Subject: New 750 W servo motor

We make motors and drive components for builders of packaging and handling machines. They need a compact AC servo motor for short, fast positioning moves. We plan 30,000 a year.

Ratings are 750 W at 3000 rpm from a 200 V servo drive, 2.39 N m continuous and 7.16 N m peak, with 5000 rpm as top speed. Rotor inertia must stay below 1 kg cm². The drive needs 13-bit optical position feedback. No holding brake is wanted.

It must fit existing machines: an 80 mm square flange, a 70 h7 pilot 3 mm high, and four holes for M6 on a 90 mm circle. The shaft is 16 h6 and reaches 40 mm from the flange, with a keyway for a 5 x 5 key and an M5 thread in its end. Behind the flange we have 160 mm. Cable outlets may stand up to 15 mm off one side. The motor should weigh no more than 4 kg.

Belts load the shaft with 392 N radially, 5 mm from its tip, and 147 N axially. Bearings should reach 20,000 hours at that load and 3000 rpm.

The motor works in 40 °C air without a fan, bolted to a 250 x 250 x 6 mm aluminium plate, within insulation class B. Dust and water jets call for IP55, except where the shaft comes out. Machine vibration reaches 40 m/s².

Two flying leads, at least 250 mm long, end in the plugs our drive cables take: a four-way power plug of 6.35 mm pitch and a six-pole encoder plug of IEEE 1394 shape. Service workshops must be able to change the encoder without disturbing the motor's bearings.

We have our own presswork, winding, machining, moulding, die-casting and assembly lines. Regular suppliers cover forgings, extrusions, gears, powder metal, springs, rubber, electronics, castings of other kinds and surface treatment.

---

**What the ratings demand**

750 W at 3000 rpm is 750 / 314 = 2.39 N m. The belt load acts 45 mm ahead of the front bearing's middle, and the bearings stand 92 mm apart. The front one therefore carries 392 x 137 / 92 = 584 N and the rear one 192 N. Inertia, shaft growth and heat decide most of the rest.

**Design decisions**

1. **A long, thin rotor.** At equal magnetic loading, torque follows diameter squared times length, and inertia follows diameter to the fourth times length. A 45 mm rotor would need only a 37 mm stack, but its inertia would be about 0.7 x (45 / 34.8)² = 1.2 kg cm², over the limit. I take 34.8 mm over the magnets and a 62 mm stack. As a solid steel cylinder that is 0.46 kg x (1.74 cm)² / 2 = 0.70 kg cm²; less the gaps between the magnets, and with the shaft's collar, balance rings and disc, it comes to about 0.72.

2. **Eight poles, twelve teeth.** Sixteen neodymium magnets sit in two rows on sintered cores. The rows are turned 7.5° apart against cogging. A glass-fibre band holds the magnets and leaves a 0.45 mm air gap.

3. **A core that opens for winding.** With a one-piece core, wire must pass through slot openings at the bore. I divide the core instead. The teeth form a star, joined at their shoes by bridges of 0.4 to 0.5 mm, and a notched yoke slides over them. Finished coils go on from outside. The bridges leak some flux; in return the bore is closed and the teeth stay in one piece. Both parts are 0.5 mm M400-50A steel, 124 layers each.

4. **The winding.** Each coil has 40 turns of 0.9 mm wire, with four coils in series per phase, joined in star.
   - Rated torque: an estimated 0.58 N m/A x 4.4 A = 2.55 N m.
   - Copper loss: 3 x 4.4² x 0.67 ohm = 39 W cold.
   - Voltage at 5000 rpm: 0.58 x 524 / √3 = 175 V between lines, which leaves 25 V of the drive's 200 V.

   PBT caps and polyester liners insulate each coil. Epoxy potting carries its heat to the frame.

5. **A frame open at both ends.** An extruded 6063-T6 section has the same cross shape from end to end, so cutting is limited to its bore and end faces, the outlet details, the earth pocket and a fine line across the flats. Its corner channels give an M6 cap head about 1.3 mm of room beside the frame. The frame is shrunk on to the stator with 0.1 mm of interference. Four M4 tie screws run through it from the rear bracket into the front one, so the frame needs no threads for the brackets.

6. **The front bearing locates, the rear one slides.** A 6204 is clamped in the front bracket by a steel retainer, and a circlip and a collar hold the shaft in it. A 6201 slides at the rear under an 89 N wave washer. For an outward pull the front bearing sees 147 + 89 = 236 N axially, an equivalent load of about 0.77 kN. With a catalogue rating of 12.8 kN, life is (12.8 / 0.77)³ million turns, or about 25,000 h. Nominal bending stress in the C45 shaft is highest at the shoulder of its 16 mm end: 392 N x 32 mm gives 31 MPa. Even trebled for notches and torque, that is 93 MPa, against roughly 250 MPa that C45 endures in rotating bending.

7. **An encoder in bearings of its own.** A disc fixed straight to the motor shaft would save two bearings. But between the front bearing and the disc, 118 mm of steel and aluminium differ by 118 x 11e-6 x 50 K = 0.065 mm when warm, a third of the 0.2 mm optical gap. So the disc has a hollow shaft in two 6801 bearings, clamped to the motor shaft's tail. A stainless flexure stops the housing from turning and follows the shaft's growth.

8. **Reading 8192 positions.** The disc has 2048 lines, counted four times. It is centred on its tracks within 0.005 mm. At 17 mm radius that is 0.0003 rad, against 0.00077 rad for one count.

9. **Leads sealed and held separately.** A ribbed anchor clamps the power lead to the frame, so the solder joints carry no pull. Its tongues also hold down the nose of the hood, which then needs screws only at the rear. A nitrile bush seals lead and hood together. The encoder lead has a crimped flange, shut in under its outlet, and a bush squeezed in a cone. The earth wire has slack and ends on a bare seat in the frame.

**How the pieces are made at 30,000 a year**

- Brackets, encoder cover, encoder housing and lead anchor: die-cast A380. Draft and cored pockets shape them; only seats, spigots, joint faces, holes and threads are cut.
- Laminations: star and yoke each have their own die, freeing one piece a stroke. This wastes the steel in the yoke's opening, but keeps both dies simple.
- Frame: sawn from the extrusion, bored and milled.
- Ring, detector and main boards: etched FR4.
- Retainer and flexure: stamped flat.
- Rotor cores: pressed and sintered, bores ground.
- Shaft, encoder shaft and balance rings: turned; the motor shaft's seats are ground.
- Coil caps, dust ring, hood and outlet: injection-moulded PBT-GF30. The hood's hook slot is milled, which saves lifters in the mould.
- Both cable bushes: compression-moulded nitrile.
- Cover gasket, liners and label: die cut.
- Tie screws: cold headed, threads rolled.
- Bought: bearings, magnets, disc, mask, optics, springs, circlips, small screws, terminals and plugs.

**Assembly, from the windings outward**

1. Stack the star, slide on the wound coils, then the warm yoke. Solder the ring board.
2. Shrink on the frame and pot the stator on a mandrel that centres the bore.
3. Fit the power bush, clamp and solder the power lead, and screw down its earth lug.
4. Build and balance the rotor, clamp it in the front bracket and guide it into the stator. The 32 mm rear bearing passes through the 36 mm bore.
5. Seal the spigots, add wave washer and rear bracket, and draw up the tie screws. Hook in the hood and screw it down.
6. Build the encoder aside and trim its detector on live signals. Slide it on to the tail, tighten one M3 screw, then fix the flexure with two more. Store its zero relative to the magnets.
7. Plug in the encoder lead and close the cover on its gasket.

For service, the cover comes off, the lead unplugs, and the same three screws free the encoder.

**Check against the brief**

| Target | Verdict |
|---|---|
| 750 W, 2.39 N m continuous | To be tested; estimate 2.55 N m |
| 7.16 N m peak | To be tested; estimate 7.2 N m at 13.4 A, allowing for saturation; almost no margin |
| 5000 rpm on 200 V | To be tested; 175 V at no load, the drop under load still to be worked out |
| Inertia below 1 kg cm² | Met: about 0.72 |
| 13-bit feedback | Met: 8192 counts |
| No holding brake | Met: none fitted |
| Flange, pilot, shaft, key and thread | Met: 80 mm square, 70 h7 pilot 3 mm high, four 7 mm holes on 90 mm; shaft 16 h6 x 40 mm, 5 mm keyway, M5 |
| 160 mm behind the flange | Met: 145 mm |
| Outlets within 15 mm | Met for the outlets: 10.8 mm, at the hood. Open for the encoder lead, which leaves upright and is drawn rising to about 50 mm: you must confirm the room, or the outlet must turn it sideways. The power lead is drawn rising to about 85 mm, but leaves along the side and can be laid flat |
| 4 kg | Met: 3.4 kg with leads |
| Bearings 20,000 h | Met by calculation: about 25,000 h; grease life to be tested |
| Class B in 40 °C air | To be tested; estimated rise 55 K, against 80 K allowed |
| IP55 except at the shaft | To be tested |
| 40 m/s² vibration | To be tested; the flexure is the part to watch, and its natural frequency and strap stress must be calculated before release |
| Leads of 250 mm, given plugs | Met: about 310 mm (power) and 285 mm (encoder), from outlet to plug |
| Encoder change | Met; the zero must be set again |

The weak spots follow from these choices:

- Peak torque has no reserve for weak magnets or a wide air gap. If it falls short, the stack must grow; 15 mm of length is free, but with the same winding the no-load voltage at 5000 rpm reaches the drive's 200 V after about 9 mm, and beyond that the coils need fewer turns.
- The shaft leaves through a plain gap of 0.3 mm, so liquid must not stand there.
- The potted stator and its soldered power lead are replaced as one.
- No sensor watches the winding, so the drive must limit the current.

design.py (build123d, millimetres) builds the pieces and their assembly, and ends with product, the parts list, where each made piece names the folder of its shop programs. Its other words: bodies: what moves as one, the first standing still; joins: how the copies of a body hold; joints: a tree, each at 0 in the pose drawn; flexible: thin and springy; cables: drawn only; order: each copy with the way it comes from, and how far; show: about six seconds of the product at work; stands: false if it is held, hung or bolted down; mounted: what a wall, door or bench holds; in_place: wound, tied or threaded where it sits; yearly: how many are made in a year; spec: the ratings, loads, sizes and flows of such a product; drives: what moves each axis; tools: tool points with their payload. Part 1 of 3:

FILE: design.py
"""AC servo motor: 750 W, 200 V, 3000 rpm, 80 mm flange, 13-bit optical encoder, two flying leads.

Pieces on the motor's axis have z along it, pointing to the rear, and y up.
A name that ends in _Z is a depth behind the flange face.
"""
import math
from functools import cache

from build123d import *


# Body: a square with four corner channels for the mounting screws
SIDE, LENGTH = 80, 145
HALF = SIDE / 2
ARM, EDGE_R, CHANNEL_R = 25.5, 2, 6
FRAME_Z, BRACKET_Z, BRACKET_T = 15, 106, 5
FRAME_L = BRACKET_Z - FRAME_Z
LINE_Z, LINE_W, LINE_DEPTH = 23, 0.4, 0.2
LEAD_IN, PLAY, SPIGOT_PLAY = 0.4, 0.02, 0.08
STOCK, FACE_STOCK, DRAFT, CORE_DRAFT, ROOT_R = 0.3, 0.8, 1.2, 3, 0.8  # die castings
GASKET_GAP, GASKET_T = 0.5, 0.6
TAP_DRILL = {2: 1.6, 2.5: 2.05, 3: 2.5, 4: 3.3, 5: 4.2}
PITCH = {2: 0.4, 2.5: 0.45, 3: 0.5, 4: 0.7, 5: 0.8}
CLEARANCE = {2: 2.4, 2.5: 2.9, 3: 3.4, 4: 4.5}
DRILL_POINT = 140

# Front bracket: the usual 80 servo flange, with a 70 h7 pilot and four holes for M6 on a 90 circle
FLANGE_T, FLANGE_R, MOUNT_PCD, MOUNT_D = 8, 7.5, 90, 7
PILOT_D, PILOT_H, RECESS_D, RECESS_Z = 70, 3, 66.6, 3
BOSS_D, BOSS_H, BOSS_R, SHAFT_HOLE_D = 51.4, 2.5, 3, 20.6
RETAINER_PCD, RETAINER_ANGLES = 59, (90, 210, 330)
SPIGOT_H, FRONT_BORE_D, RELIEF_D, RELIEF_Z = 2, 73, 41, 0.5
POCKET_D, POCKET_Z, RIB_W, SCREW_BOSS_D = (52, 69.6), 5.5, 2.5, 6
WEB_CORE, WEB_CORE_D, COVER_LOBE_CORE_D, TIE_CORE_D = (36.4, 14), 3.8, 5, 3.1
RETAINER_D, RETAINER_T, NIP = 68, 3, 0.15  # the bearing stands proud by the nip, so that the retainer clamps it

# Bearings: bore, outside, width, inner ring's outside, outer ring's inside
FRONT_BEARING, REAR_BEARING, ENCODER_BEARING = (20, 47, 14, 28.6, 29.2), (12, 32, 10, 18.4, 19), (12, 21, 5, 14.9, 15.3)
FRONT_BEARING_Z, REAR_BEARING_Z, WAVE_ROOM, BALL_SHARE, SEAL_SINK = 3, 97, 2, 0.58, 0.3
# DIN 471 circlips: groove's diameter, thickness, band and lug's radius; wave springs: outside, width, strip and half a wave
CIRCLIP, ENCODER_CIRCLIP, GROOVE_PLAY = (19, 1.2, 2.1, 2), (11.5, 1, 1.4, 1.6), 0.1
WAVE, ENCODER_WAVE = (31.4, 3.4, 0.4, 14), (20.6, 1.5, 0.2, 9.5)
RETAINER_Z = FRONT_BEARING_Z + FRONT_BEARING[2]
HUB_Z = RETAINER_Z - NIP

# Each arm of the body has a tie screw in one corner and a cover screw in the other
TIE_LOBE, COVER_LOBE = (35, 20.5), (21, 35)
TIE_L, TIE_SHANK_D, TIE_ROLLED, TIE_HEAD, TIE_SOCKET = 100, 3.55, 12, (7, 2.8), (3, 1.4)
TIE_SINK, TIE_SINK_D, TIE_THREAD = 2.9, 7.5, 8.1

# Frame and rear bracket
WINDOW, WINDOW_Z, WINDOW_R = (12, 5), 101.3, 2  # way for the power wires
TIE_ARM, COVER_ARM = 27, 25.8
REAR_HUB_D, REAR_HUB_H, REAR_SPIGOT_ID, REAR_POCKET = 37.5, BRACKET_Z - REAR_BEARING_Z, 68, (42, 61, 2)
REAR_FLOOR, REAR_HOLE_D = REAR_BEARING[2] + WAVE_ROOM - REAR_HUB_H, 15
LIP_D, LIP_ID, LIP_H = 70, 65, 2
GASKET_BORE, GASKET_HOLE_D = LIP_D + 0.2, 3.2
POST, POST_D, POST_H, POST_THREAD = (12, 28), 7, 8, 6.6  # two posts off the middle take the encoder one way only
EARTH_Z, EARTH_POCKET_D, EARTH_THREAD = 100.4, 6.6, 6
LUG_T, LUG_BARREL_D, TOOTHED_WASHER = 0.7, 3, (6, 3.2, 0.4)

# Encoder cover
COVER_Z = BRACKET_Z + BRACKET_T + GASKET_GAP
COVER_L, COVER_EDGE_R, COVER_DRAFT = LENGTH - COVER_Z, 0.8, 0.9
NOTCH, NOTCH_DEPTH, NOTCH_R = (17.5, 31.8), 8.5, 2.5
COVER_WALL, COVER_FLOOR, COVER_SLANT, COVER_CORE_DRAFT, COVER_CORE_D = 3.2, 2.5, 50, 1.7, 4.4

# Stator: 12 teeth on a star, keyed into a yoke ring
TEETH, STATOR_D, STATOR_BORE, STACK_Z, STACK_L, LAMINATION_T = 12, 74, 36, 29, 62, 0.5
LAYERS, TOOTH_PITCH = round(STACK_L / LAMINATION_T), 360 / TEETH
TOOTH_W, SHOE_R, BRIDGE, BRIDGE_ANGLE, YOKE_R, TOOTH_TIP_R = 5.4, 19.2, 0.5, 10, 32.8, 34
SHRINK_FIT, STATOR_TURN, TOOTH_PLAY = 0.1, 20, 0.05  # the play is that of each flank and tip in the yoke
STACK_MID_Z = STACK_Z + STACK_L / 2

# Winding: each coil is wound in four layers of 13, 12, 9 and 6 turns over two end caps, and a folded liner wraps each of its sides
WIRE_D, TURNS, COIL_BUILD, COIL_PLAY, TAIL_R = 0.9, 40, 4, 0.1, 28
LINER_T, LINER_OUT, CAP_H, CAP_R, CAP_LEAD_IN, CAP_POST_T = 0.2, 1.2, 2.5, 1.1, 0.8, 2.4
STACK_PLAY = LAMINATION_T  # the front cap stands off the tooth by this, so that a finished coil slides over a long stack
FRONT_CAP_H = CAP_H - STACK_PLAY
CAP_W, LINER_R = TOOTH_W + 2 * TOOTH_PLAY, (SHOE_R + TOOTH_PLAY, YOKE_R - COIL_PLAY)
COIL_R = (LINER_R[0] + LINER_T + COIL_PLAY, LINER_R[1] - LINER_T - COIL_PLAY)
COIL_WINDOW, COIL_CORNER = (CAP_W + 2 * LINER_T, STACK_L + 2 * CAP_H), CAP_R + LINER_T
RING_D, RING_ID, BOARD_T, TAIL_HOLE_D = 70, 40, 1.6, 1.2
RING_Z = STACK_Z + STACK_L + CAP_H + COIL_BUILD + 0.4
POTTING_Z, POTTING_STEP = (21.5, 100.3), (19.6, REAR_BEARING_Z - 0.6)  # the step clears the rear bearing's hub
TERMINAL_R, TERMINAL_ANGLES, TERMINAL_H, TERMINAL_HOLE_D = 23, (72.5, 90, 107.5), 3.5, 1.7  # posts W, V and U

# Shaft: 16 h6 end with an M5 thread and a DIN 6885 keyway for a 5 x 5 key, which is supplied loose
SHAFT_D, SHAFT_OUT, SHOULDER_R, TIP_CHAMFER = 16, 40, 0.8, 0.5
KEY_W, KEY_DEPTH, KEY_L, KEY_ANGLE, END_THREAD = 5, 3, 30, -42, 8
BEARING_FIT, CORE_FIT, COLLAR_D, CORE_BORE, NECK_D, CENTRE_D = 0.01, 0.03, 25, 20, 16, 4
TAIL_D, TAIL_Z, TAIL_THREAD, PIN, PIN_Z, PIN_TIP = 9, 123, 6.5, (2, 10), 111.5, 5.8  # the encoder's pilot, and its pin in line with the keyway

# Rotor: 8 poles in two rows, turned against each other to cancel cogging
POLES, SKEW, CORE_D, CORE_RIB = 8, 7.5, 27, (0.8, 0.6)
ROW_L, MAGNET_PLAY = STACK_L / 2, 0.4  # each core is longer than its magnets, which go in between a balance ring and the other core's ribs
CORE_L = ROW_L + MAGNET_PLAY
CORE_ZS = (STACK_MID_Z - CORE_L, STACK_MID_Z, STACK_MID_Z + CORE_L)
MAGNET_T, MAGNET_EDGE, MAGNET_ANGLE, BAND_T = 3.9, 1.55, 41, 0.15
BALANCE_D, BALANCE_T, BALANCE_BORE = 30, 3, CORE_BORE - 0.02

# Encoder: it rides on the shaft's tail in bearings of its own, and a flexure keeps it from turning
ENCODER_TURN, DECK_Z, HOUSING_T, HOUSING_D = -90, 127, 3, 54
HOUSING_Z = DECK_Z - HOUSING_T
HOUSING_HUB_D, HOUSING_HUB_L, HOUSING_LIP, REGISTER, HOUSING_STEP = 25, 10, (18.6, 1), (27, 0.3), 1
STANDOFF, LIGHT_HOLE_D, HEADER_SLOT = (5, 1), 5, (14.6, 2.6)
FLEXURE_Z, FLEXURE_T, FLEXURE_BOSS, FLEXURE_EAR, STRAP_W, STRAP_ROOT, FLEXURE_GAP = BRACKET_Z + BRACKET_T + POST_H, 0.6, (15, 11), 6.8, 2, 9, 1.3
FLEXURE_RIM = (25, 18, 14)  # half its width, and where the slants of its two ends begin
BEARING_SPACE, LIP_Z, HUB_TURNED_Z = 1.5, DECK_Z - HOUSING_LIP[1], FLEXURE_Z - HOUSING_Z - 0.5
ENCODER_BEARING_ZS = (LIP_Z - ENCODER_BEARING[2], LIP_Z - 2 * ENCODER_BEARING[2] - BEARING_SPACE)
SPINDLE_Z, SPINDLE_END_Z, SPINDLE_NECK_D, SPINDLE_FLAT, SHOULDER = 109.5, 137.5, 8, (3, 3), (14.4, 0.5)
SLOT_W, SLOT_L, SLOT_FLARE = PIN[0] + 0.05, 3.2, 0.8
DISC_D, DISC_T, DISC_BORE, DISC_SEAT_D, TRACK_R, DISC_GAP = 39, 1, 10, 17, 17, 0.2
DISC_PLAY, DISC_SPIGOT = 0.2, 2  # the play lets the disc be centred on its tracks
DETECTOR_T, DETECTOR_W, DETECTOR_R, DETECTOR_EDGE, DETECTOR_SCREW = 1, 30, 25.5, 13.3, (11.5, -17.5)
DETECTOR_Z = HOUSING_Z - STANDOFF[1] - DETECTOR_T
CHIP_W, CHIP_T, MASK_W, MASK_R, MASK_T = 5, 0.9, 12, 20.5, 0.5
CHIP_POCKET_W, CHIP_POCKET_DEPTH, CHIP_POCKET_DRAFT = 6.6, 0.5, 15
DISC_Z = DECK_Z + MASK_T + DISC_GAP
HEADER_NETS = ("+5V", "GND", "A", "B", "Z", "W", "V", "U", "DIM", "LAMP")
HEADER_PINS, HEADER_PITCH, HEADER_Y, HEADER_HOLE_D, BOARD_HOLE_D = len(HEADER_NETS), 1.27, -22.5, 0.65, 2.2
BOARD_SOCKET, HEADER_IN = (13.1, 2.2, 4.4), 3.2
DUST_H, DUST_WALL, DUST_BOSS_D, DUST_SCREW, DUST_PLAY = 8.5, 1.2, 4.6, (21.5, 10), 0.2
DECK_D = HOUSING_D - 2 * DUST_WALL - DUST_PLAY
MAIN_Z, MAIN_HOLE_D = DECK_Z + DUST_H, SPINDLE_NECK_D + 1
SOCKET_Y, SOCKET, LEAD_PLUG, LEAD_PLUG_IN, LEAD_PITCH, LEAD_WIRES = 19, (9.5, 4.05, 4.25), (7.5, 5.7, 3), 3.2, 1.25, 5
LED_PITCH, LED_HOLE_D, LED_BOSS, LED_CAN, LED_FLANGE = 2.54, 0.8, (7.2, 4.5), (4.7, 6), (5.4, 0.8)

# Cable outlets and label; these pieces have z up
POWER_CABLE_D, ENCODER_CABLE_D, POWER_WIRE_D, SIGNAL_WIRE_D = 6, 5, 1.6, 0.9
HOOD_Z, HOOD_SCREW_X, HOOD_THREAD = BRACKET_Z + BRACKET_T / 2, 8.6, 5.2
HOOD_BASE, HOOD_BACK, HOOD_BASE_T, HOOD_EAR_H = (22, 24.4), 2.4, 1.3, 4.5
HOOD_W, HOOD_H, HOOD_FRONT, HOOD_REAR, HOOD_TOP_W, HOOD_SHOULDER = 20, 10, 20, 4.5, 11.4, 7.2
HOOD_WALL, BUSH_D, BUSH_NOSE = 1.3, 8.6, 2
HOOD_SEAT, HOOD_FOOT_D, HOOD_BULKHEAD, LEDGE = 0.4, 4.6, (-4.6, 1.8), (4.9, -16.8, 1.5)  # the ledge's inner side, rear edge and top
BUSH_PAD_T, BUSH_END, BUSH_GRIP, NECK_L, BEAD, BEAD_W, BEAD_SQUEEZE = 0.8, -2.7, 0.4, 3.5, (9.8, -19.6, -3.7), 0.8, 0.4
ANCHOR, ANCHOR_Y, ANCHOR_SHOULDER, ANCHOR_ARCH, ANCHOR_SCREW_X = (16.6, 4.6), -14.3, 3.9, 4, 6.2
ANCHOR_RIB, ANCHOR_RIB_PITCH, ANCHOR_BITE, ANCHOR_HOLE_D, TONGUE_L, TONGUE_RAMP = 1, 2.6, 0.45, 2.2, 1.8, 0.4
HOOK_END, HOOK_D, HOOK_PLAY = (5, -15.1), 7, 0.2  # the slot that takes the tongues
OUTLET_Z, OUTLET, OUTLET_H, OUTLET_SCREW_X, OUTLET_SINK, SPRING_WASHER = 120, (23.5, 12.5), 7.5, 9.4, 2.6, (5.1, 2.6, 0.6)
OUTLET_CORE, OUTLET_CORE_D, OUTLET_THREAD, OUTLET_HOLE, OUTLET_RIB = (6, 3.6), 2.6, 4.6, (9, 6.6), (6.4, 31.7, 4.5)
CRIMP_FLANGE, CRIMP_T, CRIMP_AF, CRIMP_L, CRIMP_PLAY, CRIMP_BITE = (13, 8.4), 0.8, 6, 5, 0.2, 0.15
SEAT_Y, SEAT_PLAY, PAD_GAP, PAD_T, PAD_Y, SQUEEZE = 39.5, 0.4, 0.8, 1, 35.6, 0.25
HOOD_MID, HOOD_DROP = HOOD_BACK - HOOD_BASE[1] / 2, PAD_GAP + HOOD_SEAT
COLLAR_OUT_D, COLLAR_H, CONE_D, CONE_H = 7, 2.5, (9.4, 8.4), 5.4
LABEL, LABEL_Z, LABEL_T, LABEL_R = (35, 20), 41, 0.1, 1.2

# Plugs
POWER_PLUG, PLUG_PITCH, SILO_D, SILO_L = (27, 15.4, 7), 6.35, 5.3, 12
SIGNAL_PLUG_H, SIGNAL_BODY_L, SHELL, SHELL_L, SHELL_T = 11, 32.5, (10.6, 6), 8.5, 0.3
SILO_FLAT, LATCH_H, SEAM, SEAM_Y, SHELL_TAB, SHELL_TAB_PITCH = 2.3, 5, (0.3, 0.2), -21, (0.9, 1.6), 5.6
SLEEVE_L = 16


def polar(radius, angle):
    return radius * math.cos(math.radians(angle)), radius * math.sin(math.radians(angle))


def turned(point, angle):
    c, s = polar(1, angle)
    return point[0] * c - point[1] * s, point[0] * s + point[1] * c


def lean(height, angle):
    return height * math.tan(math.radians(angle))


QUARTERS = (0, 90, 180, 270)
TIE_POINTS = [turned(TIE_LOBE, a) for a in QUARTERS]
COVER_POINTS = [turned(COVER_LOBE, a) for a in QUARTERS]
WEB_POINTS = [turned(point, a) for a in QUARTERS for point in (WEB_CORE, WEB_CORE[::-1])]
MOUNT_POINTS = [polar(MOUNT_PCD / 2, 45 + a) for a in QUARTERS]
RETAINER_POINTS = [polar(RETAINER_PCD / 2, a) for a in RETAINER_ANGLES]
FLEXURE_POST_POINTS = [(POST[0], j * POST[1]) for j in (1, -1)]
FLEXURE_BOSS_POINTS = [(i * FLEXURE_BOSS[0], FLEXURE_BOSS[1]) for i in (1, -1)]
POST_POINTS = [turned(point, ENCODER_TURN) for point in FLEXURE_POST_POINTS]
EARTH_POINT = COVER_POINTS[1]
EARTH_ANGLE = math.degrees(math.atan2(EARTH_POINT[1], EARTH_POINT[0]))
FRAME_VOIDS = [point for point in TIE_POINTS + COVER_POINTS if point != EARTH_POINT]
TOOTH_ANGLES = [STATOR_TURN + k * TOOTH_PITCH for k in range(TEETH)]
TAIL_POINTS = [polar(TAIL_R, a + side * TOOTH_PITCH / 4) for a in TOOTH_ANGLES for side in (-1, 1)]
TERMINAL_POINTS = [polar(TERMINAL_R, a) for a in TERMINAL_ANGLES]
DUST_POINTS = [(i * DUST_SCREW[0], j * DUST_SCREW[1]) for i, j in ((1, 1), (-1, 1), (-1, -1), (1, -1))]
DETECTOR_POINTS = [(i * DETECTOR_SCREW[0], DETECTOR_SCREW[1]) for i in (1, -1)]
HEADER_POINTS = [((k - (HEADER_PINS - 1) / 2) * HEADER_PITCH, HEADER_Y) for k in range(HEADER_PINS)]
LED_POINTS = [(i * LED_PITCH / 2, -TRACK_R) for i in (-1, 1)]
PIN_XS = [(k - 1.5) * PLUG_PITCH for k in range(4)]
UP, DOWN = (Align.CENTER, Align.CENTER, Align.MIN), (Align.CENTER, Align.CENTER, Align.MAX)


def level(z):
    return Plane.XY.offset(z)


def half_section(points, rounds=()):
    """A face to revolve about z, from (radius, z) corners; rounds: (index of a corner, radius)."""
    with BuildSketch() as sketch:
        Polygon(*points, align=None)
        for index, radius in rounds:
            fillet(sketch.vertices().sort_by_distance((*points[index], 0))[0], radius)
    return Plane.XZ * sketch.sketch


def drilled(size, depth, thread):
    """Half section of a blind tapped hole that runs from z = 0 to -depth, with the drill's point."""
    core = TAP_DRILL[size] / 2
    return half_section([(0, 1), (size / 2, 1), (size / 2, -thread), (core, -thread), (core, -depth), (0, -depth - lean(core, 90 - DRILL_POINT / 2))])


def drill_depth(size, thread):
    return thread + 2 * PITCH[size]


@cache
def tapped_hole(size, thread):
    with BuildPart() as hole:
        revolve(drilled(size, drill_depth(size, thread), thread), Axis.Z)
    return hole.part


def body_corners(tie_arm=ARM, cover_arm=ARM, inset=0):
    """x, y and radius of each corner of the cross that the body's pieces share."""
    quarter = [((HALF - inset, tie_arm - inset), EDGE_R), ((cover_arm - inset, tie_arm - inset), CHANNEL_R + inset), ((cover_arm - inset, HALF - inset), EDGE_R)]
    return [(*turned(point, angle), radius) for angle in QUARTERS for point, radius in quarter]


def outline(corners):
    with BuildSketch() as sketch:
        Polygon(*[corner[:2] for corner in corners], align=None)
        for x, y, radius in corners:
            if radius:
                fillet(sketch.vertices().sort_by_distance((x, y, 0))[0], radius)
    return sketch.sketch


def body_section(tie_arm=ARM, cover_arm=ARM, inset=0):
    return outline(body_corners(tie_arm, cover_arm, inset))


def mirrored(half):
    return half + [(-x, y, radius) for x, y, radius in half[::-1]]


def rounded_corners(size, radius, centre=(0, 0)):
    return [(centre[0] + i * size[0] / 2, centre[1] + j * size[1] / 2, radius) for i, j in ((1, 1), (-1, 1), (-1, -1), (1, -1))]


def rims(part, z, radius):
    """The round edges at a level whose radius is within half a millimetre of the one given."""
    return part.edges().filter_by(GeomType.CIRCLE).filter_by(lambda e: abs(e.radius - radius) < 0.5 and abs(e.arc_center.Z - z) < 0.001)


def ribbed_pockets(inner_d, outer_d, rib_angles, boss_points=(), boss_d=0):
    with BuildSketch() as sketch:
        Circle(outer_d / 2)
        Circle(inner_d / 2, mode=Mode.SUBTRACT)
        for angle in rib_angles:
            Rectangle(outer_d, RIB_W, rotation=angle, align=(Align.MIN, Align.CENTER), mode=Mode.SUBTRACT)
        for point in boss_points:
            Rectangle(outer_d, boss_d, rotation=math.degrees(math.atan2(point[1], point[0])), align=(Align.MIN, Align.CENTER), mode=Mode.SUBTRACT)
        fillet(sketch.vertices(), 2)
    return sketch.sketch


# ---------------------------------------------------------------- housing

@cache
def front_casting():
    """The front bracket as cast; z = 0 is the finished flange face."""
    top, seat, hole = HUB_Z + STOCK, FRONT_BEARING[1] / 2 - STOCK, SHAFT_HOLE_D / 2 - STOCK
    pilot, spigot, nose = PILOT_D / 2 + STOCK, FRONT_BORE_D / 2 + STOCK, -PILOT_H - STOCK
    with BuildPart() as part:
        with BuildSketch(level(-FACE_STOCK)):
            RectangleRounded(SIDE, SIDE, FLANGE_R)
        extrude(amount=FLANGE_T + FACE_STOCK, taper=DRAFT)
        extrude(level(-FACE_STOCK) * body_section(), FRAME_Z + STOCK + FACE_STOCK, taper=DRAFT)
        revolve(half_section([(0, nose), (pilot, nose), (pilot + 0.1, -FACE_STOCK), (spigot + 0.1, FRAME_Z + STOCK), (spigot, top), (0, top)]), Axis.Z)
        # Recess round the bearing boss
        revolve(half_section([(0, nose), (RECESS_D / 2, nose), (RECESS_D / 2 - lean(RECESS_Z - nose, CORE_DRAFT), RECESS_Z), (BOSS_D / 2, RECESS_Z),
                              (BOSS_D / 2 - lean(RECESS_Z + BOSS_H, CORE_DRAFT), -BOSS_H), (0, -BOSS_H)], [(2, 0.6), (3, 0.8), (4, BOSS_R)]), Axis.Z, mode=Mode.SUBTRACT)
        # Cored bearing seat and ribbed pockets
        revolve(half_section([(0, -BOSS_H), (hole - 0.2, -BOSS_H), (hole, RELIEF_Z), (RELIEF_D / 2 - 0.2, RELIEF_Z), (RELIEF_D / 2, FRONT_BEARING_Z + STOCK),
                              (seat - 0.5, FRONT_BEARING_Z + STOCK), (seat, top), (0, top)], [(3, 0.8), (5, 0.8)]), Axis.Z, mode=Mode.SUBTRACT)
        pockets = ribbed_pockets(*POCKET_D, [a + 60 for a in RETAINER_ANGLES], RETAINER_POINTS, SCREW_BOSS_D)
        extrude(Plane(origin=(0, 0, top), x_dir=(-1, 0, 0), z_dir=(0, 0, -1)) * pockets, top - POCKET_Z, taper=CORE_DRAFT, mode=Mode.SUBTRACT)
        fillet(part.edges().filter_by_position(Axis.Z, POCKET_Z - 0.01, POCKET_Z + 0.01), 1)
        # Cores that keep the thick corners sound
        blind = [(points, d, RECESS_Z, FRAME_Z + STOCK) for points, d in ((COVER_POINTS, COVER_LOBE_CORE_D), (WEB_POINTS, WEB_CORE_D), (TIE_POINTS, TIE_CORE_D))]
        for points, d, start, end in [(MOUNT_POINTS, MOUNT_D - 0.3, -FACE_STOCK, FLANGE_T), (RETAINER_POINTS, CLEARANCE[3] - 0.2, RECESS_Z, top), *blind]:
            with Locations(level(start)), Locations(*points):
                Cone(d / 2 - lean(end - start, 1.5), d / 2, end - start, align=UP, mode=Mode.SUBTRACT)
    return part.part


def make_front_bracket():
    pilot, spigot, seat = (PILOT_D - PLAY) / 2, (FRONT_BORE_D - SPIGOT_PLAY) / 2, (FRONT_BEARING[1] + PLAY) / 2
    with BuildPart() as part:
        add(front_casting())
        revolve(half_section([(0, -PILOT_H), (pilot - LEAD_IN, -PILOT_H), (pilot, LEAD_IN - PILOT_H), (pilot, 0), (SIDE, 0), (SIDE, FRAME_Z), (spigot, FRAME_Z),
                              (spigot, HUB_Z - LEAD_IN), (spigot - LEAD_IN, HUB_Z), (0, HUB_Z)]), Axis.Z, mode=Mode.INTERSECT)
        revolve(half_section([(0, -PILOT_H), (SHAFT_HOLE_D / 2, -PILOT_H), (SHAFT_HOLE_D / 2, FRONT_BEARING_Z), (seat, FRONT_BEARING_Z), (seat, HUB_Z - LEAD_IN),
                              (seat + LEAD_IN, HUB_Z), (0, HUB_Z)]), Axis.Z, mode=Mode.SUBTRACT)
        with Locations(*MOUNT_POINTS):
            Hole(MOUNT_D / 2)
        with Locations(*RETAINER_POINTS):
            Hole(CLEARANCE[3] / 2)
        with Locations(level(FRAME_Z)), Locations(*TIE_POINTS):
            add(tapped_hole(4, TIE_THREAD), mode=Mode.SUBTRACT)
    return part.part


def make_retainer():
    with BuildPart() as part:
        with BuildSketch():
            Circle(RETAINER_D / 2)
            Circle(RELIEF_D / 2, mode=Mode.SUBTRACT)
            with Locations(*RETAINER_POINTS):
                Circle(3 / 2, mode=Mode.SUBTRACT)
        extrude(amount=RETAINER_T)
    return part.part


def top_plane(height, z):
    """A plane that looks up, with its origin above the axis."""
    return Plane(origin=(0, height, z), x_dir=(1, 0, 0), z_dir=(0, 1, 0))


def hood_seat(start_z):
    """The flat under the hood, milled at one height from the axis in frame and rear bracket, for a piece that begins at start_z."""
    with BuildSketch(top_plane(HALF - HOOD_SEAT, HOOD_Z + HOOD_BACK - HOOD_BASE[1] - SEAT_PLAY - start_z)) as sketch:
        RectangleRounded(HOOD_BASE[0] + 2 * SEAT_PLAY, 2 * HOOD_BASE[1], 2, align=(Align.CENTER, Align.MAX))
    return sketch.sketch


def make_frame():
    """An extrusion, bored for the stator, which stops on a step."""
    front, bore, step = FRONT_BORE_D / 2, (STATOR_D - SHRINK_FIT) / 2, STACK_Z - FRAME_Z
    with BuildPart() as part:
        extrude(body_section(), FRAME_L)
        with Locations(*FRAME_VOIDS):
            Hole(CLEARANCE[4] / 2)
        revolve(half_section([(0, 0), (front + LEAD_IN, 0), (front, LEAD_IN), (front, step), (bore, step), (bore, FRAME_L - LEAD_IN), (bore + LEAD_IN, FRAME_L),
                              (0, FRAME_L)]), Axis.Z, mode=Mode.SUBTRACT)
        # Under the hood: its seat, the window and two M2 threads for the lead anchor
        extrude(hood_seat(FRAME_Z), 1, mode=Mode.SUBTRACT)
        with BuildSketch(top_plane(HALF, WINDOW_Z - FRAME_Z)):
            RectangleRounded(*WINDOW, WINDOW_R)
            with Locations((0, WINDOW_Z - HOOD_Z - ANCHOR_Y)), GridLocations(2 * ANCHOR_SCREW_X, 0, 2, 1):
                Circle(2 / 2)
        extrude(amount=-HALF / 4, mode=Mode.SUBTRACT)
        # A bare pocket in one corner takes the earth lug
        with BuildSketch(level(EARTH_Z - FRAME_Z)):
            SlotCenterPoint(polar(STATOR_D / 2 - 1, EARTH_ANGLE), EARTH_POINT, EARTH_POCKET_D)
        extrude(amount=BRACKET_Z - EARTH_Z, mode=Mode.SUBTRACT)
        with Locations(level(EARTH_Z - FRAME_Z)), Locations(EARTH_POINT):
            add(tapped_hole(3, EARTH_THREAD), mode=Mode.SUBTRACT)
        # Fine line across the four flats
        with Locations(level(LINE_Z - FRAME_Z)), PolarLocations(HALF, 4):
            Box(2 * LINE_DEPTH, SIDE, LINE_W, mode=Mode.SUBTRACT)
    return part.part


@cache
def rear_casting():
    """The rear bracket as cast; z = 0 is the finished face toward the frame."""
    back, nose = BRACKET_T + FACE_STOCK, -REAR_HUB_H - STOCK
    spigot, lip, seat, hole = STATOR_D / 2 + STOCK, LIP_D / 2 + STOCK, REAR_BEARING[1] / 2 - STOCK, REAR_HOLE_D / 2 - STOCK
    with BuildPart() as part:
        extrude(Plane(origin=(0, 0, back), x_dir=(0, 1, 0), z_dir=(0, 0, -1)) * body_section(COVER_ARM, TIE_ARM), back + STOCK, taper=DRAFT)
        # Spigot, bearing hub and the lip that centres the cover
        revolve(half_section([(REAR_SPIGOT_ID / 2, 0), (REAR_SPIGOT_ID / 2 + 0.2, -SPIGOT_H), (spigot, -SPIGOT_H), (spigot + 0.1, 0)]), Axis.Z)
        revolve(half_section([(0, nose), (REAR_HUB_D / 2, nose), (REAR_HUB_D / 2 + lean(REAR_HUB_H, 2), 0), (0, 0)]), Axis.Z)
        revolve(half_section([(LIP_ID / 2, back), (lip + 0.1, back), (lip, BRACKET_T + LIP_H), (LIP_ID / 2 + 0.1, BRACKET_T + LIP_H)]), Axis.Z)
        revolve(half_section([(0, BRACKET_T), (LIP_ID / 2 - 0.1, BRACKET_T), (LIP_ID / 2, back), (0, back)]), Axis.Z, mode=Mode.SUBTRACT)
        revolve(half_section([(0, nose), (seat, nose), (seat - 0.5, REAR_FLOOR - STOCK), (hole, REAR_FLOOR - STOCK), (hole - 0.2, BRACKET_T), (0, BRACKET_T)],
                             [(2, 0.8)]), Axis.Z, mode=Mode.SUBTRACT)
        extrude(level(-STOCK) * ribbed_pockets(*REAR_POCKET[:2], range(0, 360, 60)), REAR_POCKET[2] + STOCK, taper=2 * CORE_DRAFT, mode=Mode.SUBTRACT)
        # Posts for the encoder
        with Locations(level(BRACKET_T)), Locations(*POST_POINTS):
            Cone(POST_D / 2 + lean(POST_H, 2), POST_D / 2, POST_H + STOCK, align=UP)
        fillet(rims(part, -STOCK, REAR_HUB_D / 2) + rims(part, -STOCK, REAR_SPIGOT_ID / 2), ROOT_R)
        fillet(part.edges().filter_by_position(Axis.Z, REAR_POCKET[2] - 0.01, REAR_POCKET[2] + 0.01), ROOT_R)
    return part.part


def make_rear_bracket():
    spigot, lip, seat, hole = (STATOR_D - SHRINK_FIT - SPIGOT_PLAY) / 2, LIP_D / 2, (REAR_BEARING[1] + PLAY) / 2, REAR_HOLE_D / 2
    top = BRACKET_T + POST_H
    with BuildPart() as part:
        add(rear_casting())
        revolve(half_section([(0, -REAR_HUB_H), (spigot - LEAD_IN, -REAR_HUB_H), (spigot - LEAD_IN, -SPIGOT_H), (spigot, LEAD_IN - SPIGOT_H), (spigot, 0),
                              (SIDE, 0), (SIDE, BRACKET_T), (lip, BRACKET_T),
                              (lip, BRACKET_T + LIP_H - LEAD_IN), (lip - LEAD_IN, BRACKET_T + LIP_H), (lip - LEAD_IN, top), (0, top)]), Axis.Z, mode=Mode.INTERSECT)
        revolve(half_section([(0, -REAR_HUB_H), (seat + LEAD_IN, -REAR_HUB_H), (seat, LEAD_IN - REAR_HUB_H), (seat, REAR_FLOOR), (hole, REAR_FLOOR),
                              (hole, BRACKET_T), (0, BRACKET_T)]), Axis.Z, mode=Mode.SUBTRACT)
        with Locations(level(BRACKET_T)), Locations(*TIE_POINTS):
            CounterBoreHole(CLEARANCE[4] / 2, TIE_SINK_D / 2, TIE_SINK)
        with Locations(*COVER_POINTS):
            Hole(3 / 2)
        with Locations(level(top)), Locations(*POST_POINTS):
            add(tapped_hole(3, POST_THREAD), mode=Mode.SUBTRACT)
        extrude(hood_seat(BRACKET_Z), 1, mode=Mode.SUBTRACT)
        with Locations(top_plane(HALF - HOOD_SEAT, HOOD_Z - BRACKET_Z)), GridLocations(2 * HOOD_SCREW_X, 0, 2, 1):
            add(tapped_hole(2, HOOD_THREAD), mode=Mode.SUBTRACT)
    return part.part


def cover_room():
    """The cover's inside at its mouth: slanted past the screw bosses, and with a pad under the outlet."""
    side, arm = HALF - COVER_WALL, ARM - COVER_WALL
    flats = [side, PAD_Y, side, side, side]
    return outline([(*turned(point, angle), radius) for angle, flat, following in zip(QUARTERS, flats, flats[1:])
                    for point, radius in (((flat, arm), EDGE_R), ((COVER_SLANT - arm, arm), CHANNEL_R), ((COVER_SLANT - following, following), CHANNEL_R))])


@cache
def cover_casting():
    """The encoder cover as cast; z = 0 is its finished mouth."""
    ledge = COVER_L - NOTCH_DEPTH
    with BuildPart() as part:
        extrude(level(-FACE_STOCK) * body_section(), COVER_L + FACE_STOCK, taper=COVER_DRAFT)
        fillet(part.edges().group_by(Axis.Z)[-1], COVER_EDGE_R)
        # Four notches, set like a pinwheel, take the screw heads
        with BuildSketch(level(ledge)):
            with PolarLocations(0, 4), Locations(NOTCH):
                RectangleRounded(HALF / 2, HALF / 2, NOTCH_R, align=Align.MIN)
        extrude(amount=NOTCH_DEPTH + 1, taper=-2, mode=Mode.SUBTRACT)
        extrude(level(-FACE_STOCK) * cover_room(), COVER_L + FACE_STOCK - COVER_FLOOR, taper=COVER_CORE_DRAFT, mode=Mode.SUBTRACT)
        fillet(part.edges().filter_by_position(Axis.Z, COVER_L - COVER_FLOOR - 0.01, COVER_L - COVER_FLOOR + 0.01).filter_by(lambda e: e.bounding_box().size.Z < 0.01), ROOT_R)
        # Two ribs keep the outlet's threads blind
        width, bottom, end = OUTLET_RIB
        with BuildSketch(Plane(origin=(0, bottom, COVER_L - COVER_FLOOR), x_dir=(-1, 0, 0), z_dir=(0, 0, -1))), GridLocations(2 * OUTLET_SCREW_X, 0, 2, 1):
            RectangleRounded(width, width + 0.4, 2.5, align=(Align.CENTER, Align.MIN))
        extrude(amount=COVER_L - COVER_FLOOR - end, taper=1)
        with Locations(level(-FACE_STOCK)), Locations(*COVER_POINTS):
            Cone(COVER_CORE_D / 2, CLEARANCE[3] / 2, ledge + FACE_STOCK, align=UP, mode=Mode.SUBTRACT)
    return part.part


def make_cover():
    seat = top_plane(SEAT_Y, OUTLET_Z - COVER_Z)
    with BuildPart() as part:
        add(cover_casting())
        split(bisect_by=Plane.XY)
        # Flat seat for the outlet, with two M2.5 threads, a recess that keys the crimp flange, and a hole that passes the lead's inner plug
        with BuildSketch(seat):
            RectangleRounded(OUTLET[0] + 2 * SEAT_PLAY, OUTLET[1] + 2 * SEAT_PLAY, 2)
        extrude(amount=1, mode=Mode.SUBTRACT)
        with BuildSketch(seat):
            RectangleRounded(CRIMP_FLANGE[0] + CRIMP_PLAY, CRIMP_FLANGE[1] + CRIMP_PLAY, 2)
        extrude(amount=-CRIMP_T, mode=Mode.SUBTRACT)
        with BuildSketch(seat):
            RectangleRounded(*OUTLET_HOLE, 2)
        extrude(amount=-2 * COVER_WALL, mode=Mode.SUBTRACT)
        with Locations(seat), GridLocations(2 * OUTLET_SCREW_X, 0, 2, 1):
            add(tapped_hole(2.5, OUTLET_THREAD), mode=Mode.SUBTRACT)
    return part.part


def make_cover_gasket():
    with BuildPart() as part:
        with BuildSketch():
            add(body_section(COVER_ARM, COVER_ARM))
            Circle(GASKET_BORE / 2, mode=Mode.SUBTRACT)
            with Locations(*COVER_POINTS):
                Circle(GASKET_HOLE_D / 2, mode=Mode.SUBTRACT)
        extrude(amount=GASKET_T)
    return part.part


# ---------------------------------------------------------------- stator

def star_outline():
    root = STATOR_BORE / 2 + BRIDGE
    half = [polar(root, (TOOTH_PITCH - BRIDGE_ANGLE) / 2), (SHOE_R, TOOTH_W / 2), (TOOTH_TIP_R, TOOTH_W / 2)]
    tooth = [(x, -y) for x, y in half] + half[::-1]
    return [turned(point, k * TOOTH_PITCH) for k in range(TEETH) for point in tooth]


def yoke_opening():
    notch, floor = TOOTH_W / 2 + TOOTH_PLAY, TOOTH_TIP_R + TOOTH_PLAY
    side = [(YOKE_R, -lean(YOKE_R, TOOTH_PITCH / 2)), (YOKE_R, -notch), (floor, -notch), (floor, notch), (YOKE_R, notch)]
    return [turned(point, k * TOOTH_PITCH) for k in range(TEETH) for point in side]


def make_tooth_lamination():
    with BuildPart() as part:
        with BuildSketch():
            Polygon(*star_outline(), align=None)
            Circle(STATOR_BORE / 2, mode=Mode.SUBTRACT)
        extrude(amount=LAMINATION_T)
    return part.part


def make_yoke_lamination():
    with BuildPart() as part:
        with BuildSketch():
            Circle(STATOR_D / 2)
            Polygon(*yoke_opening(), align=None, mode=Mode.SUBTRACT)
        extrude(amount=LAMINATION_T)
    return part.part


def flap_y(radius, inside=False):
    """Where the liner's flap lies beside the middle of the slot. In a pole's pieces x runs outward along the tooth, from the motor's axis."""
    return lean(radius, TOOTH_PITCH / 2) - (TOOTH_PLAY + inside * LINER_T) / math.cos(math.radians(TOOTH_PITCH / 2))


def liner_corners():
    """The film's outer face: a short leg at the shoe, the tooth's flank, a leg at the yoke, and the flap that parts the phases."""
    (inner, outer), flank = LINER_R, CAP_W / 2
    return [(inner, flap_y(inner, True) - COIL_PLAY), (inner, flank), (outer, flank), (outer, flap_y(outer)), (inner, flap_y(inner))]


@cache
def make_slot_liner():
    """z = 0 is the middle of the stack."""
    start, *folds, end = liner_corners()
    inner, outer, flank = LINER_R[0] + LINER_T, LINER_R[1] - LINER_T, CAP_W / 2 + LINER_T
    inside = [(*(a + b for a, b in zip(end, polar(LINER_T, TOOTH_PITCH / 2 - 90))), 0), (outer, flap_y(outer, True), LINER_T),
              (outer, flank, LINER_T), (inner, flank, LINER_T), (inner, start[1], 0)]
    with BuildPart() as part:
        extrude(outline([(*start, 0), *[(*fold, 2 * LINER_T) for fold in folds], (*end, 0), *inside]), STACK_L / 2 + LINER_OUT, both=True)
    return part.part


@cache
def coil_saddle(height):
    """The rounded block that carries the end turns; z = 0 is its face toward the tooth's end."""
    with BuildPart() as part:
        with BuildSketch(), Locations((LINER_R[0], 0)):
            Rectangle(LINER_R[1] - LINER_R[0], CAP_W, align=(Align.MIN, Align.CENTER))
        extrude(amount=height, taper=0.6)
        fillet(part.edges().filter_by(Axis.X).group_by(Axis.Z)[-1], CAP_R)
    return part.part


@cache
def make_front_cap():
    """Its tapered nose covers the tooth's tip and leads the yoke's notch on to it."""
    with BuildPart() as part:
        add(coil_saddle(FRONT_CAP_H))
        with BuildSketch(), Locations((TOOTH_TIP_R, 0)):
            Rectangle(2 * (TOOTH_TIP_R - LINER_R[1]), TOOTH_W, align=(Align.MAX, Align.CENTER))
        extrude(amount=FRONT_CAP_H - 0.2, taper=math.degrees(math.atan2(CAP_LEAD_IN, FRONT_CAP_H)))
    return part.part


@cache
def make_rear_cap():
    """Its post stops the yoke level with the teeth, and carries the ring board."""
    with BuildPart() as part:
        add(coil_saddle(CAP_H))
        with BuildSketch(), Locations((LINER_R[1] - COIL_PLAY, 0)):
            Rectangle(CAP_POST_T, CAP_W, align=(Align.MIN, Align.CENTER))
        extrude(amount=RING_Z - STACK_Z - STACK_L, taper=0.6)
    return part.part


@cache
def coil_body():
    """The room that the layers take, with the two wire ends that rise to the ring board, simplified. z = 0 is the middle of the stack."""
    first = flap_y(COIL_R[0], True) - COIL_WINDOW[0] / 2
    knee = COIL_R[0] + lean(COIL_BUILD - first, 90 - TOOTH_PITCH / 2)
    with BuildPart() as part:
        for radius, build in ((COIL_R[0], first), (knee, COIL_BUILD), (COIL_R[1], COIL_BUILD)):
            with BuildSketch(Plane.YZ.offset(radius)):
                RectangleRounded(COIL_WINDOW[0] + 2 * build, COIL_WINDOW[1] + 2 * build, COIL_CORNER + build)
        loft(ruled=True)
        with BuildSketch(level(COIL_WINDOW[1] / 2 + 1)):
            with Locations(polar(TAIL_R, TOOTH_PITCH / 4), polar(TAIL_R, -TOOTH_PITCH / 4)):
                Circle(WIRE_D / 2)
        extrude(amount=RING_Z + BOARD_T - STACK_MID_Z - COIL_WINDOW[1] / 2 - 1)
    return part.part


def make_coil():
    with BuildPart() as part:
        add(coil_body())
        with BuildSketch(Plane.YZ):
            RectangleRounded(*COIL_WINDOW, COIL_CORNER)
        extrude(amount=YOKE_R, mode=Mode.SUBTRACT)
    return part.part


def make_potting():
    """z = 0 is the middle of the stack. The resin fills every gap and covers the ring board; drawn are its two end rings and a strand in each slot."""
    inner, end, bore = STATOR_BORE / 2 + BRIDGE, STACK_L / 2, (STATOR_D - SHRINK_FIT) / 2
    front, rear, step, board = (z - STACK_MID_Z for z in (*POTTING_Z, POTTING_STEP[1], RING_Z))
    with BuildPart() as pole:
        add(coil_body())
        with BuildSketch():
            Polygon(*[(LINER_R[i], j * lean(LINER_R[i], TOOTH_PITCH / 2)) for i, j in ((0, -1), (1, -1), (1, 1), (0, 1))], align=None)
        extrude(amount=end + LINER_OUT, both=True)
        for start, reach, z in ((-end, TOOTH_TIP_R, -end - CAP_H), (end, LINER_R[1], end + CAP_H)):
            with BuildSketch(level(start)), Locations((LINER_R[0], 0)):
                Rectangle(reach - LINER_R[0], CAP_W, align=(Align.MIN, Align.CENTER))
            extrude(amount=z - start)
        with Locations((LINER_R[1] - COIL_PLAY, 0, end)):
            Box(CAP_POST_T, CAP_W, board - end, align=(Align.MIN, Align.CENTER, Align.MIN))
    with BuildPart() as part:
        revolve(half_section([(inner, front), (FRONT_BORE_D / 2, front), (FRONT_BORE_D / 2, -end), (inner, -end)]), Axis.Z)
        revolve(half_section([(inner, end), (bore, end), (bore, rear), (POTTING_STEP[0], rear), (POTTING_STEP[0], step), (inner, step)]), Axis.Z)
        with PolarLocations(SHOE_R, TEETH, STATOR_TURN + TOOTH_PITCH / 2):
            Box(0.8, 1, STACK_L)
        with PolarLocations(0, TEETH, STATOR_TURN):
            add(pole.part, mode=Mode.SUBTRACT)
        with Locations(level(board)):
            add(make_ring(RING_D, RING_ID, BOARD_T), mode=Mode.SUBTRACT)
            with Locations(*TERMINAL_POINTS):
                Cylinder(1.4, TERMINAL_H, align=UP, mode=Mode.SUBTRACT)
        # Plugs keep the window and the anchor's threads open while it is poured
        with BuildSketch(top_plane(HALF, WINDOW_Z - STACK_MID_Z)):
            RectangleRounded(*WINDOW, WINDOW_R)
            with Locations((0, WINDOW_Z - HOOD_Z - ANCHOR_Y)), GridLocations(2 * ANCHOR_SCREW_X, 0, 2, 1):
                Circle(CLEARANCE[2] / 2)
        extrude(amount=-HOOD_SEAT - NECK_L - 0.4, mode=Mode.SUBTRACT)
    return part.part


def make_ring_board():
    with BuildPart() as part:
        with BuildSketch():
            Circle(RING_D / 2)
            Circle(RING_ID / 2, mode=Mode.SUBTRACT)
            with Locations(*TAIL_POINTS):
                Circle(TAIL_HOLE_D / 2, mode=Mode.SUBTRACT)
            with Locations(*TERMINAL_POINTS):
                Circle(TERMINAL_HOLE_D / 2, mode=Mode.SUBTRACT)
        extrude(amount=BOARD_T)
    return part.part


def make_terminal():
    with BuildPart() as part:
        revolve(half_section([(0, -BOARD_T), (0.8, -BOARD_T), (0.8, 0), (1.4, 0), (1.4, 1), (0.8, 1), (0.8, TERMINAL_H - 0.6), (1.2, TERMINAL_H - 0.6),
                              (1.2, TERMINAL_H), (0, TERMINAL_H)]), Axis.Z)
    return part.part


def make_earth_lug():
    with BuildPart() as part:
        with BuildSketch():
            Circle(3)
            Rectangle(3, 9, align=(Align.CENTER, Align.MIN))
            Circle(3.2 / 2, mode=Mode.SUBTRACT)
        extrude(amount=LUG_T)
        with BuildSketch(Plane.XZ.offset(-4.5)), Locations((0, LUG_BARREL_D / 2)):
            Circle(LUG_BARREL_D / 2)
            Circle(POWER_WIRE_D / 2 + 0.05, mode=Mode.SUBTRACT)
        extrude(amount=-4.5)
    return part.part


def make_toothed_washer():
    outside, bore, thickness = TOOTHED_WASHER
    with BuildPart() as part:
        add(make_ring(outside, bore, thickness))
        with PolarLocations(outside / 2, 9):
            Box(1.4, 0.6, thickness, align=UP, mode=Mode.SUBTRACT)
    return part.part


# ---------------------------------------------------------------- rotor

def shaft_steps():
    """Diameter and end of each step, from the tip to the tail."""
    return [(SHAFT_D, -PILOT_H), (FRONT_BEARING[0] + BEARING_FIT, RETAINER_Z), (COLLAR_D, CORE_ZS[0] - BALANCE_T), (CORE_BORE + CORE_FIT, CORE_ZS[-1] + BALANCE_T),
            (NECK_D, REAR_BEARING_Z), (REAR_BEARING[0] + BEARING_FIT, REAR_BEARING_Z + REAR_BEARING[2]), (TAIL_D - PLAY, TAIL_Z)]


def make_shaft():
    """z = 0 lies in the flange face; the keyway looks along x."""
    steps = shaft_steps()
    starts = [-SHAFT_OUT] + [end for _, end in steps[:-1]]
    with BuildPart() as part:
        corners = [point for (d, end), start in zip(steps, starts) for point in ((d / 2, start), (d / 2, end))]
        revolve(half_section([(0, -SHAFT_OUT), *corners, (0, TAIL_Z)], [(2, SHOULDER_R)]), Axis.Z)
        chamfer(rims(part, -SHAFT_OUT, SHAFT_D / 2), TIP_CHAMFER)
        for d, z in [(steps[1][0], starts[1]), steps[3], *steps[5:]]:
            chamfer(rims(part, z, d / 2), LEAD_IN)
        with BuildSketch(level(FRONT_BEARING_Z)):
            Circle(COLLAR_D / 2)
            Circle(CIRCLIP[0] / 2, mode=Mode.SUBTRACT)
        extrude(amount=-CIRCLIP[1] - GROOVE_PLAY, mode=Mode.SUBTRACT)
        with BuildSketch(Plane.YZ.offset(SHAFT_D / 2 - KEY_DEPTH)), Locations((0, -SHAFT_OUT)):
            SlotOverall(2 * KEY_L, KEY_W, rotation=90)
        extrude(amount=KEY_DEPTH, mode=Mode.SUBTRACT)
        with Locations(Location((0, 0, -SHAFT_OUT), (180, 0, 0))):
            add(tapped_hole(5, END_THREAD), mode=Mode.SUBTRACT)
        with Locations(level(TAIL_Z)):
            Cone(0, CENTRE_D / 2, CENTRE_D / 2, align=DOWN, mode=Mode.SUBTRACT)
            add(tapped_hole(3, TAIL_THREAD), mode=Mode.SUBTRACT)
        with Locations(Location((0, 0, PIN_Z), (0, 90, 0))):
            Cylinder(PIN[0] / 2, 2 * TAIL_D, mode=Mode.SUBTRACT)
    return part.part


def make_pin():
    """Three grooves swell its inner half, which grips the shaft; the half that stands out is plain. Drawn without them."""
    with BuildPart() as part:
        Cylinder(PIN[0] / 2, PIN[1], align=UP)
        chamfer(part.edges().filter_by(GeomType.CIRCLE), 0.2)
    return part.part

def core_section(bore=CORE_BORE):
    with BuildSketch() as sketch:
        Circle(CORE_D / 2)
        with PolarLocations(CORE_D / 2, POLES, 180 / POLES):
            Rectangle(2 * CORE_RIB[1], CORE_RIB[0])
        Circle(bore / 2, mode=Mode.SUBTRACT)
    return sketch.sketch


def make_rotor_core():
    """Low ribs space the magnets while their glue cures."""
    with BuildPart() as part:
        extrude(core_section(), CORE_L)
    return part.part


def make_magnet():
    root, half = CORE_D / 2, MAGNET_ANGLE / 2
    with BuildPart() as part:
        with BuildSketch():
            with BuildLine():
                seat = ThreePointArc(polar(root, -half), (root, 0), polar(root, half))
                crown = ThreePointArc(polar(root + MAGNET_EDGE, -half), (root + MAGNET_T, 0), polar(root + MAGNET_EDGE, half))
                Line(seat @ 0, crown @ 0)
                Line(seat @ 1, crown @ 1)
            make_face()
        extrude(amount=ROW_L, dir=(0, 0, 1))
    return part.part


def make_ring(outside, bore, length, lead_in=0):
    with BuildPart() as part:
        with BuildSketch():
            Circle(outside / 2)
            Circle(bore / 2, mode=Mode.SUBTRACT)
        extrude(amount=length)
        if lead_in:
            chamfer(part.edges().filter_by(GeomType.CIRCLE).group_by(Axis.Z)[-1], lead_in)
    return part.part


def make_band():
    return make_ring(CORE_D + 2 * MAGNET_T + 2 * BAND_T, CORE_D + 2 * MAGNET_T, STACK_L)


def make_balance_ring():
    return make_ring(BALANCE_D, BALANCE_BORE, BALANCE_T, LEAD_IN)


def make_inner_ring(bearing):
    bore, outside, width, land, _ = bearing
    with BuildPart() as part:
        add(make_ring(land, bore, width))
        chamfer(part.edges().filter_by(GeomType.CIRCLE).group_by(SortBy.RADIUS)[0], 0.3)
        with Locations(level(width / 2)):
            Torus((bore + outside) / 4, BALL_SHARE * (outside - bore) / 4 + PLAY, mode=Mode.SUBTRACT)
    return part.part


def make_outer_ring(bearing):
    """The outer ring with its seals, and the row of balls as a torus."""
    bore, outside, width, _, land = bearing
    with BuildPart() as part:
        add(make_ring(outside, land, width))
        chamfer(part.edges().filter_by(GeomType.CIRCLE).group_by(SortBy.RADIUS)[-1], 0.3)
        with Locations(level(0), level(width)):
            Cylinder((3 * outside + bore) / 8, 2 * SEAL_SINK, mode=Mode.SUBTRACT)
        with Locations(level(width / 2)):
            Torus((bore + outside) / 4, BALL_SHARE * (outside - bore) / 4)
    return part.part


def make_circlip(clip):
    groove, thickness, band, lug = clip
    spread = math.degrees(math.asin((lug + 0.75) / (groove / 2 + lug)))
    with BuildPart() as part:
        with BuildSketch():
            with Locations((band / 4, 0)):
                Circle(groove / 2 + band)
            with Locations(*[polar(groove / 2 + lug - 0.1, 180 + side * spread) for side in (1, -1)]):
                Circle(lug)
                Circle(lug / 2, mode=Mode.SUBTRACT)
            Circle(groove / 2, mode=Mode.SUBTRACT)
            Rectangle(groove, 2, align=(Align.MAX, Align.CENTER), mode=Mode.SUBTRACT)
        extrude(amount=thickness)
    return part.part


def make_wave_washer(spring, room):
    """Three waves, nearly twice as high as its room when free; drawn with two, and 0.2 higher than its room."""
    outside, width, strip, wave = spring
    rise = room + 0.2 - strip
    with BuildPart() as part:
        with BuildSketch(Plane.XZ):
            with BuildLine():
                crests = [(k * wave, rise * (k % 2)) for k in range(-2, 3)]
                lower = Spline(*crests, tangents=[(1, 0)] * len(crests))
                upper = Spline(*[(x, y + strip) for x, y in crests], tangents=[(1, 0)] * len(crests))
                Line(lower @ 0, upper @ 0)
                Line(lower @ 1, upper @ 1)
            make_face()
        extrude(amount=outside, both=True)
        with Locations(level(-1)):
            add(make_ring(outside, outside - 2 * width, room + 2), mode=Mode.INTERSECT)
    return part.part


# ---------------------------------------------------------------- encoder

@cache
def housing_casting():
    """The encoder housing as cast; z = 0 is the underside of its deck."""
    top, nose, hub = HOUSING_T + FACE_STOCK, -HOUSING_HUB_L - STOCK, HOUSING_HUB_D / 2 + STOCK
    seat, lip, floor = ENCODER_BEARING[1] / 2 - STOCK, HOUSING_LIP[0] / 2 - STOCK, LIP_Z - HOUSING_Z - STOCK
    boss_h = HOUSING_Z - FLEXURE_Z - FLEXURE_T
    with BuildPart() as part:
        revolve(half_section([(seat, nose), (hub, nose), (hub + lean(-nose, DRAFT), 0), (HOUSING_D / 2, 0), (HOUSING_D / 2 + lean(top, 2), top), (lip - 0.1, top),
                              (lip, floor), (seat - 0.4, floor)], [(2, 0.5), (7, 0.5)]), Axis.Z)
        # Bosses for the flexure, and standoffs for the detector board
        with Locations(*FLEXURE_BOSS_POINTS):
            Cone(SCREW_BOSS_D / 2, SCREW_BOSS_D / 2 + lean(boss_h, CORE_DRAFT), boss_h, align=DOWN)
        with Locations(*DETECTOR_POINTS):
            Cone(STANDOFF[0] / 2 - 0.1, STANDOFF[0] / 2, STANDOFF[1], align=DOWN)
        with BuildSketch(), Locations((0, -TRACK_R)):
            RectangleRounded(CHIP_POCKET_W, CHIP_POCKET_W, ROOT_R)
        extrude(amount=CHIP_POCKET_DEPTH, taper=CHIP_POCKET_DRAFT, mode=Mode.SUBTRACT)
        with BuildSketch(), Locations((0, HEADER_Y)):
            SlotOverall(*HEADER_SLOT)
        extrude(amount=top, taper=-CORE_DRAFT, mode=Mode.SUBTRACT)
    return part.part


def housing_bore():
    """Radius and z of the bore's corners: the front bearing slides in it, and the rear one is bonded against the lip."""
    seat, nose, floor, lip = (ENCODER_BEARING[1] + PLAY) / 2, -HOUSING_HUB_L, LIP_Z - HOUSING_Z, HOUSING_LIP[0] / 2
    return [(seat + LEAD_IN, nose), (seat, nose + LEAD_IN), (seat, floor), (lip, floor), (lip, HOUSING_T + FACE_STOCK)]


def housing_deck():
    """Radius and z of the deck's corners: the dust ring's pilot, the mask's seat, and the register that its inner edge stops on."""
    pilot, register, top = DECK_D / 2, REGISTER[0] / 2, HOUSING_T + REGISTER[1]
    return [(HOUSING_D / 2 + 1, HOUSING_T - HOUSING_STEP), (pilot, HOUSING_T - HOUSING_STEP), (pilot, HOUSING_T - 0.3), (pilot - 0.3, HOUSING_T),
            (register, HOUSING_T), (register, top), (HOUSING_LIP[0] / 2 - 1, top)]


def make_encoder_housing():
    hub, nose, grip, top = HOUSING_HUB_D / 2, -HOUSING_HUB_L, HUB_TURNED_Z, HOUSING_T + FACE_STOCK
    with BuildPart() as part:
        add(housing_casting())
        revolve(half_section([(0, nose - 1), (hub + 1, nose - 1), (hub + 1, grip), (hub, grip), (hub, nose), *housing_bore(), (0, top)]), Axis.Z, mode=Mode.SUBTRACT)
        revolve(half_section([*housing_deck(), (HOUSING_LIP[0] / 2 - 1, top), (HOUSING_D / 2 + 1, top)]), Axis.Z, mode=Mode.SUBTRACT)
        for points, d in ((FLEXURE_BOSS_POINTS, 3), (DUST_POINTS + DETECTOR_POINTS, 2), ([(0, -TRACK_R)], LIGHT_HOLE_D)):
            with Locations(*points):
                Hole(d / 2)
    return part.part


def strap_corners(across, along):
    """One strap of the flexure, which runs along y from its root to an ear: up its inner edge, round the ear and down its outer edge."""
    ear, half = FLEXURE_EAR / 2, STRAP_W / 2
    side = [(half, along - ear, 0.5), (ear, along - ear, 1.8), (ear, along + ear, 3)]
    return [(across - x, y, radius) for x, y, radius in side] + [(across + x, y, radius) for x, y, radius in side[::-1]]


def flexure_opening():
    (x, y), free = FLEXURE_BOSS, FLEXURE_EAR / 2 + FLEXURE_GAP
    return mirrored([(x - STRAP_W / 2, STRAP_W / 2 - x, 8), *strap_corners(x, y), (x + STRAP_W / 2, -STRAP_ROOT, 1.8), (x + free, -STRAP_ROOT, 1.8), (x + free, y + free, 3)])


def flexure_rim():
    (along, across), (half, wide, narrow) = POST, FLEXURE_RIM
    edge = across - FLEXURE_EAR / 2 - FLEXURE_GAP
    side = [(wide, half, 3), (edge, wide + 1, 3), (edge, -STRAP_ROOT, 1.8), (across - STRAP_W / 2, -STRAP_ROOT, 1.8), *strap_corners(across, along),
            (across + STRAP_W / 2, -narrow - 1, 2), (narrow, -half, 3)]
    return [(y, x, radius) for x, y, radius in mirrored(side)]


def make_flexure():
    """Two straps tie the housing to a ring, and two more, at right angles, tie the ring to the rear bracket.
    It has no play and is stiff about the axis, but follows the shaft's run-out and growth, and passes little heat."""
    with BuildPart() as part:
        with BuildSketch():
            add(outline(flexure_rim()))
            add(outline(flexure_opening()), mode=Mode.SUBTRACT)
            with Locations(*FLEXURE_BOSS_POINTS, *FLEXURE_POST_POINTS):
                Circle(CLEARANCE[3] / 2, mode=Mode.SUBTRACT)
        extrude(amount=FLEXURE_T)
    return part.part


def spindle_steps():
    """Diameter and end of each step of the encoder's shaft, from its mouth: journal, shoulder, the disc's seat and spigot, and neck."""
    steps = [(ENCODER_BEARING[0], LIP_Z), (SHOULDER[0], LIP_Z + SHOULDER[1]), (DISC_SEAT_D, DISC_Z), (DISC_BORE - DISC_PLAY, DISC_Z + DISC_SPIGOT), (SPINDLE_NECK_D, SPINDLE_END_Z)]
    return [(d, z - SPINDLE_Z) for d, z in steps]


def slot_corners():
    """Half of the flared slot that takes the pin: across, and along from the mouth."""
    return [(SLOT_W / 2 + SLOT_FLARE + 1, -1), (SLOT_W / 2, SLOT_FLARE), (SLOT_W / 2, SLOT_L - SLOT_W / 2)]
